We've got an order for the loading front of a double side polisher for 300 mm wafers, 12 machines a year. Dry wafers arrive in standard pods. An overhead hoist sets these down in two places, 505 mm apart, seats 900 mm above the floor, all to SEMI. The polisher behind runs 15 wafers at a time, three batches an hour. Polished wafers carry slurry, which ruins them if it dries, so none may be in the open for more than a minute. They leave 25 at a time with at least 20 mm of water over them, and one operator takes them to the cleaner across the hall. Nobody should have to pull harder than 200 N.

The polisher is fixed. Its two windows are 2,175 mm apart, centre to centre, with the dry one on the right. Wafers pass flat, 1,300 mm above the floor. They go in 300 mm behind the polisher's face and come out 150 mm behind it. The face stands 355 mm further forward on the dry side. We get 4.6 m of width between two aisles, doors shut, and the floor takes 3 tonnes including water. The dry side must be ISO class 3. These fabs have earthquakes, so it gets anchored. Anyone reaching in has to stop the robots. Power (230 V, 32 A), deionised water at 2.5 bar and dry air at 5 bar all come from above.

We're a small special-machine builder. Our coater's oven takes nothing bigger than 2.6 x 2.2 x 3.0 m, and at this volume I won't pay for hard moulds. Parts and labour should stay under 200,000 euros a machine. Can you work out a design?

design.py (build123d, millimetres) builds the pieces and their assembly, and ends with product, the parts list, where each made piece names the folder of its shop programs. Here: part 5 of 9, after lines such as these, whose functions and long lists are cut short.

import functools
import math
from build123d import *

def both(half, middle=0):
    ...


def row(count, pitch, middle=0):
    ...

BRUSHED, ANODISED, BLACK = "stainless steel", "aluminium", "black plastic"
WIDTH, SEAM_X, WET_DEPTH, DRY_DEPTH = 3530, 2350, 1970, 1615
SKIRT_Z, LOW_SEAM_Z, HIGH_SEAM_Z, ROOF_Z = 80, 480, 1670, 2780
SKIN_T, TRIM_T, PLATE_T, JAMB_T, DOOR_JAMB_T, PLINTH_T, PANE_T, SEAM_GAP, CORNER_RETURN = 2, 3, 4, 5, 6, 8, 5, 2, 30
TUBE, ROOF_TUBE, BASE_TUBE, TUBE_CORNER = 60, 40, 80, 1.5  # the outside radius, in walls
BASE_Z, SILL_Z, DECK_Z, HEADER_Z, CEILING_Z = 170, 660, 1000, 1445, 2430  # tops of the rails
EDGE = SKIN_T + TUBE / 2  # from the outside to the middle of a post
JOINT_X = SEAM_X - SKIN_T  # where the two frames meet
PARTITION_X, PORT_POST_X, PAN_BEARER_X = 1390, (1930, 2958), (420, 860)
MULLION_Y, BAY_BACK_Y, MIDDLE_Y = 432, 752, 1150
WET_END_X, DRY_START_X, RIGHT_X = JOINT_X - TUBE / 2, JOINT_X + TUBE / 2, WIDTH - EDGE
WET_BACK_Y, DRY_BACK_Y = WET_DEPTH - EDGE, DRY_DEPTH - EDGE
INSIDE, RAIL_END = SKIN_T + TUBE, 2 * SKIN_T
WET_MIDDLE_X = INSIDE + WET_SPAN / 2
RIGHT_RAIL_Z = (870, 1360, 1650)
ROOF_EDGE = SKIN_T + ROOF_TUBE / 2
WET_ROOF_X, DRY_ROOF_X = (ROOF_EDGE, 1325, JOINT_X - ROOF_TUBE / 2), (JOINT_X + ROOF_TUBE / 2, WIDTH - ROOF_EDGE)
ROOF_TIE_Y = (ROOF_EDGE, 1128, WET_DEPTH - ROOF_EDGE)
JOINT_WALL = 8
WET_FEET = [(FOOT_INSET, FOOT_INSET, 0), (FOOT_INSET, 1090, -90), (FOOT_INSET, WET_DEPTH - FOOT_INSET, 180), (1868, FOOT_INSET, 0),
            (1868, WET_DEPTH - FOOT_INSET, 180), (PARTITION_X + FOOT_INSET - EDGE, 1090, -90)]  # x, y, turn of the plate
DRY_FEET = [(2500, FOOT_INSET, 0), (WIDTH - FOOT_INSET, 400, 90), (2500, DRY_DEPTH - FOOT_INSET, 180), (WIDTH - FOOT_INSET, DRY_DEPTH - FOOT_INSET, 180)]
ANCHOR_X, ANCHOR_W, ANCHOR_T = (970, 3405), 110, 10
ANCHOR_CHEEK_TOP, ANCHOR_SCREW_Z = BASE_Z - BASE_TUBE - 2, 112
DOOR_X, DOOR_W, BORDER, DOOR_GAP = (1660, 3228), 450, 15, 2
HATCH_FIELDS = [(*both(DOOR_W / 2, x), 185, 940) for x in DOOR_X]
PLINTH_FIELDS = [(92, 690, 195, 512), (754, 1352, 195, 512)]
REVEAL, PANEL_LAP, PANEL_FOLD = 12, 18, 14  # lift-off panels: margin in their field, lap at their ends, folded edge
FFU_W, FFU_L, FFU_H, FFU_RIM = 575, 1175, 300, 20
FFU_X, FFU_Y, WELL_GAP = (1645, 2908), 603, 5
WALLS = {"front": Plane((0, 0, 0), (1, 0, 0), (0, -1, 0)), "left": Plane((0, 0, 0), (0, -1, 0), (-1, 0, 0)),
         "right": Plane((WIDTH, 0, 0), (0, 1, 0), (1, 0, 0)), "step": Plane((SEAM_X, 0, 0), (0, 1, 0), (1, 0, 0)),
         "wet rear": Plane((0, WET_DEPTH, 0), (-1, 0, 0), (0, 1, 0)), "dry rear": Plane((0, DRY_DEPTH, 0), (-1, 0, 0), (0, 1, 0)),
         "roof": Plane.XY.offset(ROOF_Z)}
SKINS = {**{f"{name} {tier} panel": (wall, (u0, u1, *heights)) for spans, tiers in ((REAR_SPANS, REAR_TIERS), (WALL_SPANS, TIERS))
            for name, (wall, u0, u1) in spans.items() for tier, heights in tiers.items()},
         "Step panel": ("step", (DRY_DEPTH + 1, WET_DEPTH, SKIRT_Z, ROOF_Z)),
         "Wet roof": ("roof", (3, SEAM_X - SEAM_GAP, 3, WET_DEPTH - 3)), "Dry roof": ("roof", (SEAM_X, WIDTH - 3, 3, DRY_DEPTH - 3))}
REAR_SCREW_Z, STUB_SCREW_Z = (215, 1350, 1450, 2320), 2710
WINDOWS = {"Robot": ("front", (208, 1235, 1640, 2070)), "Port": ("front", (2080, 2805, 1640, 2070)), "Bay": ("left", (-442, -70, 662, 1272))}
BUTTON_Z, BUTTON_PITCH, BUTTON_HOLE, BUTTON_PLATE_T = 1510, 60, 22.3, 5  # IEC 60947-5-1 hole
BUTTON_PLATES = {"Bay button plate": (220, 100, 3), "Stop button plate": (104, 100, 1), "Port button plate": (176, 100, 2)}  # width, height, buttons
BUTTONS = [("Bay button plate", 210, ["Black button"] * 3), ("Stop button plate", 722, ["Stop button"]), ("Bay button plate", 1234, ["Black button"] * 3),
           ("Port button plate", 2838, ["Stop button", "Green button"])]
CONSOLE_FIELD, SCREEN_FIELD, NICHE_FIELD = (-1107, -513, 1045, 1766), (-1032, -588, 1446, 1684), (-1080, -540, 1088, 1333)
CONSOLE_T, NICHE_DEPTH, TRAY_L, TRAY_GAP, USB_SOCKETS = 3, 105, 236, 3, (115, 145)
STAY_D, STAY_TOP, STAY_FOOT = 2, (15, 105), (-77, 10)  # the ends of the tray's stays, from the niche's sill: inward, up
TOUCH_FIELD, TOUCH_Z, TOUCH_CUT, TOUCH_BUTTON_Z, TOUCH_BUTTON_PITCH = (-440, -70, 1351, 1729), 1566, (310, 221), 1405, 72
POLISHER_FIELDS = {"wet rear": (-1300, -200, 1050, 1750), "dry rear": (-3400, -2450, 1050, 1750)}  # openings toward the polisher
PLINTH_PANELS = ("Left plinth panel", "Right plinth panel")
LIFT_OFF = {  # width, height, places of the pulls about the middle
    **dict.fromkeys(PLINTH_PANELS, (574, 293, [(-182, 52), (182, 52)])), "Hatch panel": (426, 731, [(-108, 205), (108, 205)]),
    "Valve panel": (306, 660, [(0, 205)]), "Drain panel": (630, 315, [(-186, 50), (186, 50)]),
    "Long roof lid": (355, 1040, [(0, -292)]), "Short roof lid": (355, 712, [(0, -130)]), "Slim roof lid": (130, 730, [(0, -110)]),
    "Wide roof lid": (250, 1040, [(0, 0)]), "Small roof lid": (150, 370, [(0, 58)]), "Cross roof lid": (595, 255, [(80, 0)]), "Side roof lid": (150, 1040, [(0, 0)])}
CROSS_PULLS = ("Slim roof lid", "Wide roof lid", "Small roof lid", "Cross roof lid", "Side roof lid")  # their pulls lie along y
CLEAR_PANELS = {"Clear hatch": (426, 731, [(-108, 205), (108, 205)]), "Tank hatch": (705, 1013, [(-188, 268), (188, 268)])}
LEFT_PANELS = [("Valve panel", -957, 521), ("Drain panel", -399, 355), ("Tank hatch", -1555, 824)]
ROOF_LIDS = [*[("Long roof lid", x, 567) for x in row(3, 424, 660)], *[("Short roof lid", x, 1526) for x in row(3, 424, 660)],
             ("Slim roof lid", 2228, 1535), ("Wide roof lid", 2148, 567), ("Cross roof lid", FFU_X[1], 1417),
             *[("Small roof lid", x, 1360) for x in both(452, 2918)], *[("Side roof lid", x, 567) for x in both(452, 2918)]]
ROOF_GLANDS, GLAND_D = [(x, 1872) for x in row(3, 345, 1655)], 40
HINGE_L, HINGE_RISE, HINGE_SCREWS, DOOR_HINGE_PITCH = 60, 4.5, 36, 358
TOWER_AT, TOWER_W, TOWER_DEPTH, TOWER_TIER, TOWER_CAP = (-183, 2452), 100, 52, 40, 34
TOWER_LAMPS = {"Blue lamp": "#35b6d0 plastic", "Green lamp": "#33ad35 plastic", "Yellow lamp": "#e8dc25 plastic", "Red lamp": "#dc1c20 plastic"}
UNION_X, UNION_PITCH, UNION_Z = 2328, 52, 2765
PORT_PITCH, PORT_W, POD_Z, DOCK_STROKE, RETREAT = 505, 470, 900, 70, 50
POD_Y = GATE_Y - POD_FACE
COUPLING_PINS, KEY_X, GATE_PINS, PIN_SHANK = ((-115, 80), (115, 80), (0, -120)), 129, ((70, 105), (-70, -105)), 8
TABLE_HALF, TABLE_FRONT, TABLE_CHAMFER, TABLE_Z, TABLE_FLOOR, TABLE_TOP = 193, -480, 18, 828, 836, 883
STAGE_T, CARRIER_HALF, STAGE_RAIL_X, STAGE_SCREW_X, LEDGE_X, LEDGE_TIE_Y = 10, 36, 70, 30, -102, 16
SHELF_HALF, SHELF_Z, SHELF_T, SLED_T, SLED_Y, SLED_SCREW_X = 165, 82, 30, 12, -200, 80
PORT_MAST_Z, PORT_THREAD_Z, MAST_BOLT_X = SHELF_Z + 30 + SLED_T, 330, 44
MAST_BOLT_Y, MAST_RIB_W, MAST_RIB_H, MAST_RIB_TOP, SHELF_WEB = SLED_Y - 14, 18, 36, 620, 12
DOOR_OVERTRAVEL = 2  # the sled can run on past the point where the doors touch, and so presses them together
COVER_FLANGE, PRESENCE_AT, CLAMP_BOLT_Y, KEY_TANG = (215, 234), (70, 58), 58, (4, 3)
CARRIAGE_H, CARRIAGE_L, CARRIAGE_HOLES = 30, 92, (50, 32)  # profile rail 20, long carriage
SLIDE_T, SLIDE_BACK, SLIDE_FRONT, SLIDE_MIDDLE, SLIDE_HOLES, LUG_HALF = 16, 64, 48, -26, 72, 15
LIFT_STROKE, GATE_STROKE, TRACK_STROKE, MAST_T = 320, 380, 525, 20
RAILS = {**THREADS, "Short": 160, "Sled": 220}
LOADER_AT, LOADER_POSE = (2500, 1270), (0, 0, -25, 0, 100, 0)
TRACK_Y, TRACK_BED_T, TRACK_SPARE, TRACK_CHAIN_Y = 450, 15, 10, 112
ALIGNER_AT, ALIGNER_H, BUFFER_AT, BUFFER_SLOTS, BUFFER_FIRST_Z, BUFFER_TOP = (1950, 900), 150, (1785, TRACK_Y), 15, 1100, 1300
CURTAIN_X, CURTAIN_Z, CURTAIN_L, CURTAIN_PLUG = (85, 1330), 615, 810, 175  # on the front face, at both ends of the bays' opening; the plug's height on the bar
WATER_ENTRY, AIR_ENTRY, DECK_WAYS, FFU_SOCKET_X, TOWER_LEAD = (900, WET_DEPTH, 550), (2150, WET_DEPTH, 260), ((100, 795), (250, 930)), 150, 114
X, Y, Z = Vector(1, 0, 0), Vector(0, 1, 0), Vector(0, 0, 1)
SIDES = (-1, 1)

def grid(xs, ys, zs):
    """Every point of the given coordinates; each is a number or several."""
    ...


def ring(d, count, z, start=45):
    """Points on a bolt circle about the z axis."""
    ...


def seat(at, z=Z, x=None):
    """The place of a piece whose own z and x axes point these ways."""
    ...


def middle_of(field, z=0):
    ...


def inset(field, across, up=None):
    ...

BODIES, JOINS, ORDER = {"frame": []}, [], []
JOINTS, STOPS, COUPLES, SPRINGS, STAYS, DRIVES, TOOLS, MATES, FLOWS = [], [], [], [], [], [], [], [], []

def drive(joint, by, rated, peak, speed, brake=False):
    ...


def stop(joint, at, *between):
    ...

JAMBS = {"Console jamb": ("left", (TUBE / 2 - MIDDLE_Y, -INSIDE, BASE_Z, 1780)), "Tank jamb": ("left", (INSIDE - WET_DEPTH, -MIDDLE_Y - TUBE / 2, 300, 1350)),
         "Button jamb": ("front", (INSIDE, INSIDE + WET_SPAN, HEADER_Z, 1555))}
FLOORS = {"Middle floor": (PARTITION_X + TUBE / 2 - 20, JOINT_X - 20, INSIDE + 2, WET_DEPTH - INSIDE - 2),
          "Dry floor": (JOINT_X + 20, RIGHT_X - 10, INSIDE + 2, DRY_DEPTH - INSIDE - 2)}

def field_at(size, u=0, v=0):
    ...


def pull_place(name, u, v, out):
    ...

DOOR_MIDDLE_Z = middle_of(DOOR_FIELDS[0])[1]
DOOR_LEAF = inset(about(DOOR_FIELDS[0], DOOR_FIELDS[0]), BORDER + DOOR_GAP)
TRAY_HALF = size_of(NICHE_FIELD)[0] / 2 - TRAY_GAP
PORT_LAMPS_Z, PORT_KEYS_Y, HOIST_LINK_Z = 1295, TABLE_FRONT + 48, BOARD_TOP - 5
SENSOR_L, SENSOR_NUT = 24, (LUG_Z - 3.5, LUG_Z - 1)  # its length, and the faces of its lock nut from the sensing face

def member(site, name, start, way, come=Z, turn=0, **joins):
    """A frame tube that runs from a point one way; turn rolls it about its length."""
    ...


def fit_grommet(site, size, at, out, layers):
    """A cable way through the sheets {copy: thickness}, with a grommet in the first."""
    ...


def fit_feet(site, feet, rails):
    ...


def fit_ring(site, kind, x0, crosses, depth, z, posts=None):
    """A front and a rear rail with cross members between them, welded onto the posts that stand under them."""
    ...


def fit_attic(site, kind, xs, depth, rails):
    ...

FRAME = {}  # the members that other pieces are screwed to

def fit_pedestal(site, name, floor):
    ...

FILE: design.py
def fit_frames(site):
    """Two MAG-welded frames, coated whole and bolted together at their rear posts and on both sides of the dry robot's track."""
    base_z, top_z, front = BASE_Z - BASE_TUBE / 2, CEILING_Z - TUBE / 2, seat((0, SKIN_T, 0), -Y)
    ledge = FFU_W / 2 - FFU_RIM + TUBE / 2

    wet = site.aside("wet frame")
    base, ties = fit_ring(wet, "Wet base", RAIL_END, (EDGE, *PAN_BEARER_X, PARTITION_X, PORT_POST_X[0], WET_END_X), WET_DEPTH, base_z)
    stands_on = lambda x, y, depth: base[0] if y == EDGE else base[1] if y == depth - EDGE else ties[x]
    FRAME["Middle floor"] = wet.put("Middle floor", middle_of(FLOORS["Middle floor"], BASE_Z), weld=[ties[PARTITION_X], ties[PORT_POST_X[0]], ties[WET_END_X]])
    for name, at in (("Aligner seat", ALIGNER_AT), ("Buffer seat", BUFFER_AT)):
        fit_pedestal(wet.at(at), name, FRAME["Middle floor"])
    posts = {(x, y): member(wet, f"{role} post", (x, y, BASE_Z), Z, turn=turn, weld=stands_on(x, y, WET_DEPTH)) for role, x, y, turn in (
        ("Corner", EDGE, EDGE, 0), ("Wall", PARTITION_X, EDGE, 0), ("Port", PORT_POST_X[0], EDGE, 0), ("Wall", EDGE, MIDDLE_Y, -90),
        ("Partition", PARTITION_X, MIDDLE_Y, 0), ("Corner", EDGE, WET_BACK_Y, -90), ("Wall", PARTITION_X, WET_BACK_Y, 180),
        ("Corner", WET_END_X, WET_BACK_Y, 180), ("Wet joint", WET_END_X, DRY_BACK_Y, 0))}
    short = {(x, BAY_BACK_Y): member(wet, "Deck post", (x, BAY_BACK_Y, BASE_Z), Z, weld=ties[x]) for x in (EDGE, PARTITION_X)}
    FRAME.update(posts | short)
    for role, y, z in (("Sill", EDGE, SILL_Z), ("Sill", BAY_BACK_Y, SILL_Z), ("Shelf", MIDDLE_Y, SILL_Z), ("Shelf", WET_BACK_Y, SILL_Z),
                       ("Deck", BAY_BACK_Y, DECK_Z), ("Deck", MIDDLE_Y, DECK_Z), ("Header", EDGE, HEADER_Z)):
        FRAME[role, y] = member(wet, f"{role} rail", (INSIDE, y, z - TUBE / 2), X, weld=[FRAME[EDGE, y], FRAME[PARTITION_X, y]])
    for z in (SILL_Z, DECK_Z):
        FRAME["side", z] = member(wet, "Bay side rail", (PARTITION_X, INSIDE, z - TUBE / 2), Y, weld=[FRAME[PARTITION_X, EDGE], FRAME[PARTITION_X, BAY_BACK_Y]])
    FRAME["deck"] = wet.put("Robot deck", (WET_MIDDLE_X, 0, DECK_Z), weld=[FRAME["Deck", y] for y in (BAY_BACK_Y, MIDDLE_Y)])
    posts[EDGE, MULLION_Y] = member(wet, "Mullion", (INSIDE - ROOF_TUBE / 2, MULLION_Y, BASE_Z), Z, weld=ties[EDGE])
    FRAME["plinth"] = wet.put("Plinth jamb", front * Pos(0, 0, -PLINTH_T), -Y, weld=[FRAME[EDGE, EDGE], FRAME[PARTITION_X, EDGE], FRAME["Sill", EDGE], base[0]])
    for name, members in (("Console jamb", [(EDGE, EDGE), (EDGE, BAY_BACK_Y), (EDGE, MIDDLE_Y)]), ("Tank jamb", [(EDGE, MIDDLE_Y), (EDGE, WET_BACK_Y)]),
                          ("Button jamb", [(EDGE, EDGE), ("Header", EDGE), (PARTITION_X, EDGE)])):
        FRAME[name] = wet.at(WALLS[JAMBS[name][0]].location).put(name, (0, 0, -SKIN_T - JAMB_T), weld=[FRAME[key] for key in members])
    FRAME["jamb", 0] = wet.put("Door jamb", front * Pos(DOOR_X[0], 0, -DOOR_JAMB_T), -Y, weld=[FRAME[PARTITION_X, EDGE], FRAME[PORT_POST_X[0], EDGE]])
    top, _ = fit_ring(wet, "Wet top", RAIL_END, (EDGE, *both(ledge, FFU_X[0]), WET_END_X), WET_DEPTH, top_z, posts)
    fit_attic(wet, "Wet", WET_ROOF_X, WET_DEPTH, top)
    for y in ROOF_TIE_Y:
        member(wet, "Roof tie", (SKIN_T + ROOF_TUBE, y, ROOF_Z - ROOF_EDGE), X, weld=[FRAME["roof", x] for x in WET_ROOF_X[:2]])
    fit_feet(wet, WET_FEET, (base[0], ties[EDGE], base[1], base[0], base[1], ties[PARTITION_X]))
    site.bring(wet, Z)
    FRAME["base", 0], FRAME["pan bearers"], wet_cross = base[0], [ties[x] for x in PAN_BEARER_X], ties[WET_END_X]

    dry = site.aside("dry frame")
    base, ties = fit_ring(dry, "Dry base", JOINT_X, (DRY_START_X, PORT_POST_X[1], RIGHT_X), DRY_DEPTH, base_z)
    FRAME["Dry floor"] = dry.put("Dry floor", middle_of(FLOORS["Dry floor"], BASE_Z), weld=list(ties.values()))
    fit_pedestal(dry.at(LOADER_AT), "Loader seat", FRAME["Dry floor"])
    posts = {(x, y): member(dry, f"{role} post", (x, y, BASE_Z), Z, turn=turn, weld=stands_on(x, y, DRY_DEPTH)) for role, x, y, turn in (
        ("Port", PORT_POST_X[1], EDGE, 0), ("Corner", RIGHT_X, EDGE, 90), ("Wall", RIGHT_X, MIDDLE_Y, 90), ("Corner", RIGHT_X, DRY_BACK_Y, 180),
        ("Dry joint", DRY_START_X, DRY_BACK_Y, 0))}
    FRAME.update(posts)
    for z in RIGHT_RAIL_Z:
        FRAME["right", z] = member(dry, "Right rail", (RIGHT_X, INSIDE, z), Y, weld=[FRAME[RIGHT_X, EDGE], FRAME[RIGHT_X, MIDDLE_Y]])
    FRAME["jamb", 1] = dry.put("Door jamb", front * Pos(DOOR_X[1], 0, -DOOR_JAMB_T), -Y, weld=[FRAME[PORT_POST_X[1], EDGE], FRAME[RIGHT_X, EDGE]])
    top, _ = fit_ring(dry, "Dry top", JOINT_X, (DRY_START_X, *both(ledge, FFU_X[1]), RIGHT_X), DRY_DEPTH, top_z, posts)
    fit_attic(dry, "Dry", DRY_ROOF_X, DRY_DEPTH, top)
    fit_feet(dry, DRY_FEET, (base[0], ties[RIGHT_X], base[1], base[1]))
    site.bring(dry, X)
    FRAME["base", 1] = base[0]
    site.bolt(8, grid(JOINT_X + TUBE, DRY_BACK_Y, row(3, 990, 1270)), -X, {FRAME[DRY_START_X, DRY_BACK_Y]: TUBE}, FRAME[WET_END_X, DRY_BACK_Y], 12, TUBE - JOINT_WALL)  # the heads pass the outer wall
    site.bolt(8, grid(JOINT_X + TUBE, both(200, TRACK_Y), base_z), -X, {ties[DRY_START_X]: TUBE}, wet_cross, 12, TUBE - JOINT_WALL)

    for k, x in enumerate(ANCHOR_X):
        anchor = site.at((x, INSIDE, 0)).aside(f"anchor {k + 1}")
        plate = anchor.put("Anchor plate")
        bracket = anchor.put("Anchor bracket", (0, 0, ANCHOR_T), weld=plate)
        site.bring(anchor, -Z)
        site.bolt(8, grid(both(18, x), INSIDE + ANCHOR_T, ANCHOR_SCREW_Z), -Y, {bracket: ANCHOR_T}, FRAME["base", k], 15, then=[Y * 30, -Z * 500])


SKIN = {}  # the copy of each skin panel


def within(field, u, v, margin=0):
    return field[0] - margin < u < field[1] + margin and field[2] - margin < v < field[3] + margin


def skin_at(wall, u, v):
    return next(SKIN[name] for name, (own, field) in SKINS.items() if own == wall and within(field, u, v))


def corners(field, margin, out):
    u0, u1, v0, v1 = inset(field, margin)
    return grid((u0, u1), (v0, v1), out)


def screw_to_jamb(face, wall, points, layers):
    for at in points:
        jamb = next(FRAME[name] for name, (own, field) in JAMBS.items() if own == wall and within(field, *at[:2]))
        face.screw(4, [at], -Z, {**layers, skin_at(wall, *at[:2]): SKIN_T}, jamb)


def fit_skin(site, *walls):
    """The fixed sheets are bonded to the posts and roof stubs, so that no heads show; those toward the polisher are screwed on.
    The lands are masked in coating, and the adhesive is a conductive one, which drains static. It is no protective earth: mains cables pass these sheets only jacketed, in grommets."""
    behind = {"front": lambda x, y: y <= EDGE, "left": lambda x, y: x <= EDGE, "right": lambda x, y: x >= RIGHT_X, "wet rear": lambda x, y: y >= WET_BACK_Y,
              "dry rear": lambda x, y: x > JOINT_X and y >= DRY_BACK_Y, "step": lambda x, y: x >= WET_END_X and y >= WET_BACK_Y}
    uprights = [(key[-2:], post, REAR_SCREW_Z if len(key) == 2 else (STUB_SCREW_Z,)) for key, post in FRAME.items()
                if isinstance(post, str) and (" post" in post or " stub" in post) and not post.startswith("Deck")]
    for name, (wall, field) in [entry for wall in walls for entry in SKINS.items() if entry[1][0] == wall]:
        face, seats = site.at(WALLS[wall].location), {}
        for (x, y), post, heights in uprights:
            u = WALLS[wall].to_local_coords(Vector(x, y + 12 * (y <= EDGE), 0)).X
            points = [(u, v + 12 * (wall == "step"), 0) for v in heights if within(field, u, v) and (wall, v) != ("step", REAR_SCREW_Z[2])]
            if points and behind[wall](x, y) and (wall, x) != ("wet rear", UNION_X):  # there the union bracket's screws hold it
                seats[post] = points
        screwed = wall in ("step", *POLISHER_FIELDS)
        SKIN[name] = face.put(name, middle_of(field), glue=[] if screwed else list(seats))
        for post, points in seats.items() if screwed else ():
            face.screw(4, points, -Z, {SKIN[name]: SKIN_T}, post)


def fit_panel(face, name, at, **joins):
    """A lift-off panel with its pulls; gives the copy and the places of its four screws."""
    (w, h, pulls), t = (LIFT_OFF | CLEAR_PANELS)[name], SKIN_T if name in LIFT_OFF else PANE_T
    panel = face.put(name, at, **joins)
    for u, v in pulls:
        face.at(at).put("White flush pull" if name in CROSS_PULLS else "Flush pull" if name in LIFT_OFF else "Deep flush pull", pull_place(name, u, v, t), snap=panel)
    field = field_at((w, h), *at[:2])
    return {panel: t}, corners((field[0], field[1], field[2] + 110 * (name in PLINTH_PANELS), field[3]), PANEL_LAP / 2, at[2] + t)


def fit_window(face, name, way, then=()):
    wall, field = WINDOWS[name]
    pane = face.put(f"{name} window pane", middle_of(field, -SKIN_T - PANE_T), way)
    frame = face.put(f"{name} window frame", middle_of(field))
    u0, u1, v0, v1 = inset(field, BORDER / 2)
    for at in grid(row(3 if u1 - u0 > 800 else 2, (u1 - u0) / (2 if u1 - u0 > 800 else 1), (u0 + u1) / 2), (v0, v1), -SKIN_T - PANE_T):
        hidden = name == "Bay" and at[0] == u0
        if hidden:  # screw and key pass through the mullion
            face.hole("Mullion-1", "clear", 10, (*at[:2], -INSIDE), Z, ROOF_TUBE)
        face.screw(4, [at], Z, {pane: PANE_T, skin_at(wall, *at[:2]): SKIN_T}, frame, JAMB_T, then[hidden:])

def screw_to_hinge(site, leaf, panel, t):
    """The hinge's pin lies along the site's y and its tapped leaf toward -x, on the panel."""
    site.bolt(4, grid(-24, both(HINGE_SCREWS / 4), -t), Z, {panel: t}, leaf, 5, head="Button", wall=5)


def fit_buttons(bench, heads, pitch, v=0):
    for head, u in zip(heads, row(len(heads), pitch)):
        bench.put(head, (u, v, CONSOLE_T))
        bench.put("Contact block", (u, v, 0), -Z)


def fit_door(face, name, x, jamb):
    face = face.at((x, DOOR_MIDDLE_Z, -SKIN_T))
    left, right, _, top = DOOR_LEAF
    swing = face.joint(name, "hinge", (right + DOOR_GAP / 2, 0, HINGE_RISE), Y, (0, 90), holds_by="hand")  # shut, the switch's magnet holds it
    corner = Vector(left + 42, top + DOOR_GAP)
    switch = face.put("Door switch", corner - Z * DOOR_JAMB_T, [-Z * 40])
    face.at(corner).screw(4, grid(both(28), 8, 0), -Z, {jamb: DOOR_JAMB_T}, switch)
    bench = swing.aside(name)
    door = bench.put("Door")
    handle = bench.put("Door handle", (left + 42, 7, 0))
    bench.screw(5, grid(left + 50, both(42, 7), -PANE_T), Z, {door: PANE_T}, handle, 15)
    armature = bench.put("Door armature", corner - Z * PANE_T, -Z)
    bench.at(corner).screw(4, grid(both(28), -20, 0), -Z, {door: PANE_T}, armature, 7)
    hinges = {at: bench.on(face.body).unit("Hinge frame leaf", "Hinge door leaf", name, at) for at in grid(right + DOOR_GAP / 2, row(3, DOOR_HINGE_PITCH), 0)}
    for at, pair in hinges.items():
        screw_to_hinge(bench.at(at), pair[1], door, PANE_T)
    face.bring(bench, Z)
    for at, pair in hinges.items():
        face.at(at).screw(4, grid(10, both(HINGE_SCREWS / 2), 2), -Z, {pair[0]: 2}, jamb, 4)
    stop(name, 0, armature, switch)
    stop(name, 90, *pair)


def fit_front(site):
    fit_skin(site, "front")
    face = site.at(WALLS["front"].location)
    fit_window(face, "Robot", [-Z * 70, Y * 170, -X * 2000])  # the panes are handed in through the open ends
    fit_window(face, "Port", [-Z * 70, Y * 50, X * 2000])
    for x in CURTAIN_X:  # one light curtain guards both bays, in front of their clamps and guides
        bar, skin = site.put("Bay curtain", (x, 0, CURTAIN_Z), -Y), skin_at("front", x, CURTAIN_Z)
        site.hole(skin, "clear", 14, (x, 0, CURTAIN_Z + CURTAIN_PLUG), Y, SKIN_T)  # its plug
        for z, rail in ((CURTAIN_Z + 11, "Sill"), (CURTAIN_Z + CURTAIN_L - 11, "Header")):
            site.screw(4, [(x, -4, z)], Y, {bar: 4, skin: SKIN_T}, FRAME[rail, EDGE])
    for k, name in enumerate(("middle door", "right door")):
        fit_door(face, name, DOOR_X[k], FRAME["jamb", k])
    for name, field, jamb in (*[(name, field, FRAME["plinth"]) for name, field in zip(PLINTH_PANELS, PLINTH_FIELDS)],
                              ("Hatch panel", HATCH_FIELDS[0], FRAME["jamb", 0]), ("Clear hatch", HATCH_FIELDS[1], FRAME["jamb", 1])):
        layers, points = fit_panel(face, name, middle_of(field, -SKIN_T))
        face.screw(4, points, -Z, layers, jamb)
    for name, x, heads in BUTTONS:
        bench = face.at((x, BUTTON_Z, 0)).aside(f"buttons at {x}")
        plate = bench.put(name)
        fit_buttons(bench, heads, BUTTON_PITCH)
        face.bring(bench, Z)
        ends = both(BUTTON_PLATES[name][0] / 2 - REVEAL / 2, x)
        if x < PARTITION_X:
            screw_to_jamb(face, "front", grid(ends, BUTTON_Z, BUTTON_PLATE_T), {plate: BUTTON_PLATE_T})
        else:  # reached through the right door
            face.screw(4, grid(ends, BUTTON_Z, -SKIN_T), Z, {skin_at("front", x, BUTTON_Z): SKIN_T}, plate, 4, [-Z * 70, X * 2000])


def fit_console(face):
    bench = face.aside("console")
    plate = bench.put("Console plate", middle_of(CONSOLE_FIELD))
    niche = bench.put("Keyboard niche", middle_of(NICHE_FIELD, -NICHE_DEPTH), -Z, weld=plate)
    u = middle_of(NICHE_FIELD)[0]
    sill = bench.at(seat((u, NICHE_FIELD[2], CONSOLE_T), Y, -Z))
    flap = sill.joint("keyboard tray", "hinge", (0, 0, HINGE_RISE), Y, (0, 90), holds_by="hand")  # open it hangs in its stays, shut on the magnet
    hinges = {at: sill.unit("Hinge frame leaf", "Hinge door leaf", flap.body, at, [Z * 30, -X * 400]) for at in grid(0, both(170), 0)}
    JOINS.extend([pair[0], niche, "weld"] for pair in hinges.values())
    catch = bench.put("Tray catch", (u, NICHE_FIELD[3], 0))
    bench.screw(3, grid(both(18, u), NICHE_FIELD[3] + SKIN_T, -25), -Y, {niche: SKIN_T}, catch, 4)
    monitor = bench.put("Monitor", middle_of(SCREEN_FIELD), -Z)
    bench.screw(3, corners(inset(SCREEN_FIELD, -26, 0), 0, -2), Z, {monitor: 2}, plate, CONSOLE_T)
    shelf = flap.put("Keyboard tray", way=-X)
    for at, pair in hinges.items():
        screw_to_hinge(flap.at(at), pair[1], shelf, SKIN_T)
    for side in SIDES:  # wire rope stays, with a stop swaged on behind each hole
        ends = (sill, niche, Vector(STAY_TOP[0], side * (TRAY_HALF + TRAY_GAP), STAY_TOP[1])), (flap, shelf, Vector(STAY_FOOT[0], side * (TRAY_HALF - SKIN_T), STAY_FOOT[1]))
        for site, sheet, at in ends:
            site.hole(sheet, "clear", STAY_D + 1, at, side * Y, SKIN_T)
        STAYS.append({"d": STAY_D, "finish": BRUSHED, "through": [[site.body, site.point(at), site.way(-X - Z)] for site, _, at in ends]})
    for piece, at in (("Keyboard", (-125, 68, 0)), ("Trackball", (-150, -195, 0))):
        flap.put(piece, at, glue=shelf)  # on adhesive hook-and-loop tape
    stop("keyboard tray", 0, shelf, plate)
    stop("keyboard tray", 90, *pair)
    face.bring(bench, Z)
    screw_to_jamb(face, "left", corners(CONSOLE_FIELD, 8, CONSOLE_T), {plate: CONSOLE_T})


def fit_left(site):
    fit_skin(site, "left")
    face = site.at(WALLS["left"].location)
    fit_window(face, "Bay", [-Z * 8, Y * 700, -X * 450, -Z * 70, -X * 2000], [-X * 100, -Z * 58, Y * 700, -X * 2000])
    for name, u, v in LEFT_PANELS:
        layers, points = fit_panel(face, name, (u, v, 0))
        screw_to_jamb(face, "left", points, layers)
    fit_console(face)

    bench = face.at(middle_of(TOUCH_FIELD)).aside("touch panel")
    plate, v = bench.put("Touch plate"), middle_of(TOUCH_FIELD)[1]
    panel, _ = bench.unit("Touch panel", "Touch glass", "frame", (0, TOUCH_Z - v, CONSOLE_T))
    bench.screw(3, grid(both(130), both(TOUCH_CUT[1] / 2 + 6, TOUCH_Z - v), 0), Z, {plate: CONSOLE_T}, panel, 3)
    fit_buttons(bench, ["Green button"] * 3 + ["Stop button"], TOUCH_BUTTON_PITCH, TOUCH_BUTTON_Z - v)
    face.bring(bench, Z)
    screw_to_jamb(face, "left", corners(TOUCH_FIELD, 8, CONSOLE_T), {plate: CONSOLE_T})

    tower = face.at((*TOWER_AT, 0))
    parts = [tower.copy("Tower body")] + [tower.copy(lamp, (0, TOWER_CAP + k * TOWER_TIER, 0)) for k, lamp in enumerate(TOWER_LAMPS)]
    tower.step(parts, Z)
    tower.hole(skin_at("left", *TOWER_AT), "clear", 20, (0, TOWER_LEAD, 0), -Z, SKIN_T)
    tower.screw(4, grid(0, (17, 211), -SKIN_T), Z, {skin_at("left", *TOWER_AT): SKIN_T}, parts[0], 8, [-Z * 100, Y * 800])


def fit_fans(site):
    for name, kind, x in zip(("middle fan", "right fan"), ("Wet", "Dry"), FFU_X):
        unit = site.at((x, FFU_Y, CEILING_Z + SKIN_T))
        unit.joint(name, "hinge", (0, 0, 230), Z)
        pair = unit.unit("Fan filter box", "Fan wheel", name)
        JOINS.append([pair[0], FRAME[kind, "ceiling"], "rests"])
        MATES.append([pair[0], "FFU"])
        drive(name, pair, 1.1, 1.6, 8400)


def fit_roof(site):
    face = site.at(WALLS["roof"].location)
    for name, rails in (("Wet roof", WET_ROOF_X), ("Dry roof", DRY_ROOF_X)):
        field = SKINS[name][1]
        SKIN[name] = face.put(name, middle_of(field), glue=[FRAME["roof", x] for x in rails])
    for name, u, v in ROOF_LIDS:
        fit_panel(face, name, (u, v, 0), rests=skin_at("roof", u, v))
    for u, v in ROOF_GLANDS:
        face.put("Roof grommet", (u, v, 0), snap=SKIN["Wet roof"])


def fit_unions(site):
    """Deionised water and dry air come from above."""
    bench = site.at((UNION_X, WET_DEPTH, UNION_Z)).aside("supply unions")
    bracket = bench.put("Union bracket")
    for x in both(UNION_PITCH / 2):
        bench.put("Supply union", (x, 23, 0))
        bench.put("Union nut", (x, 23, -TRIM_T), -Z)
    site.bring(bench, Y)
    for at in (WATER_ENTRY, AIR_ENTRY):
        fit_grommet(site, "Small", at, Y, {SKIN["Wet rear lower panel"]: SKIN_T})
    site.screw(4, grid(UNION_X, WET_DEPTH + TRIM_T, (STUB_SCREW_Z, STUB_SCREW_Z + 18)), -Y, {bracket: TRIM_T, SKIN["Wet rear upper panel"]: SKIN_T}, FRAME["stub", UNION_X, WET_DEPTH - ROOF_EDGE])


def fit_key(site, name, piece, wall):
    """An air actuator under the site's z = 0 that turns a key through the wall over it."""
    turning = site.joint(name, "hinge", (0, 0, 0), Z, (0, 90))
    turning.put(piece, way=-Z)
    pair = site.unit("Key actuator case", "Key actuator shaft", name, way=-Z)
    site.bolt(3, ring(41, 2, -4), Z, {pair[0]: 4}, wall)
    drive(name, pair, 0.7, 0.8, 300)


def fit_stage(site, name):
    table = site.put("Port table")
    bed = site.at(seat((0, 0, TABLE_FLOOR), Z, Y))
    stage = site.joint(name, "slide", (STAGE_RAIL_X, POD_Y, TABLE_FLOOR + CARRIAGE_H), Y, (-DOCK_STROKE, 0))
    guides = [fit_guide(bed, name, "Short", table, POD_Y - (DOCK_STROKE + RAILS["Short"]) / 2, y, POD_Y, -DOCK_STROKE) for y in both(STAGE_RAIL_X)]
    fit_home_sensor(bed, table, -STAGE_SCREW_X, POD_Y - CARRIER_HALF - DOCK_STROKE)
    carrier = stage.put("Stage carrier", (0, POD_Y, TABLE_FLOOR))
    fit_stepper(bed.at((0, -STAGE_SCREW_X, 0)), name, table, POD_Y - 145, carrier, POD_Y - CARRIER_HALF)
    lid = site.aside(name + " cover")
    cover = lid.put("Table cover", (0, 0, TABLE_TOP))
    lid.put("Port keys", (0, PORT_KEYS_Y, TABLE_TOP + SKIN_T), glue=cover)
    site.bring(lid, Z)
    site.screw(3, grid(both(TABLE_HALF - 4.5), -260, TABLE_TOP + SKIN_T), -Z, {cover: SKIN_T}, table)
    top = stage.at((0, POD_Y, POD_Z)).aside(name + " plate")
    plate = top.put("Stage plate")
    pins = [top.put("Coupling pin", (x, y, 0), press=plate) for x, y in COUPLING_PINS]
    fit_key(top.at((0, CLAMP_BOLT_Y, -STAGE_T)), name.replace("stage", "clamp"), "Clamp bolt", plate)
    for x in both(PRESENCE_AT[0]):
        top.hole(plate, "tapped", 6, (x, PRESENCE_AT[1], 0), -Z, SENSOR_NUT[0])
        top.put("Proximity sensor", (x, PRESENCE_AT[1], 0), -Z)  # sees that the pod is seated
    site.bring(top, Z)
    for carriage, points in guides:
        bed.on(name).bolt(5, points(POD_Z - TABLE_FLOOR)[::3], -Z, {plate: STAGE_T, carrier: POD_Z - STAGE_T - TABLE_FLOOR - CARRIAGE_H}, carriage, 6, 5)  # two screws of four
    for end in (-DOCK_STROKE, 0):
        stop(name, end, carriage, table)
    TOOLS.append({"on": plate, "at": top.point((0, 0, 0)), "payload_kg": 9})
    MATES.append([plate, "load port", top.point((0, 0, 0)), (0, 0, 1)])
    return table, pins


def fit_opener(site, name):
    """The sled draws the door back; the mast on it lowers the door."""
    shelf = site.put("Port shelf", (0, 0, SHELF_Z))
    bed = site.at(seat((0, 0, SHELF_Z), Z, Y))
    back = site.joint(f"{name} retreat", "slide", (0, SLED_Y, SHELF_Z + CARRIAGE_H), Y, (-DOOR_OVERTRAVEL, RETREAT))
    carriage, points = fit_guide(bed, back.body, "Sled", shelf, SLED_Y + (RETREAT - RAILS["Sled"]) / 2, 0, SLED_Y, RETREAT)
    fit_home_sensor(bed, shelf, -SLED_SCREW_X, SLED_Y - CARRIER_HALF)
    sled = back.put("Door sled", (0, SLED_Y, SHELF_Z))
    bed.on(back.body).bolt(5, points(CARRIAGE_H + SLED_T), -Z, {sled: SLED_T}, carriage, 6, 5.5)
    upright = back.at(seat((-SLIDE_MIDDLE, SLED_Y + MAST_T / 2, PORT_THREAD_Z), Y, Z)).aside(f"{name} mast")
    mast = upright.put("Port mast")
    top, slide = fit_screw_axis(upright, f"{name} door", "Gate", mast, GATE_STROKE, 300, after={back.body: RETREAT})
    fit_mast_holder(upright, GATE_STROKE, mast)
    site.bring(upright, Z)
    back.bolt(8, grid(both(MAST_BOLT_X), MAST_BOLT_Y, PORT_MAST_Z - SLED_T), Z, {sled: SLED_T}, mast, 23)
    fit_stepper(bed.at((0, -SLED_SCREW_X, 0)), back.body, shelf, SLED_Y - 75, sled, SLED_Y - CARRIER_HALF)
    for end in (-DOOR_OVERTRAVEL, RETREAT):
        stop(back.body, end, carriage, shelf)
    return shelf, top, slide
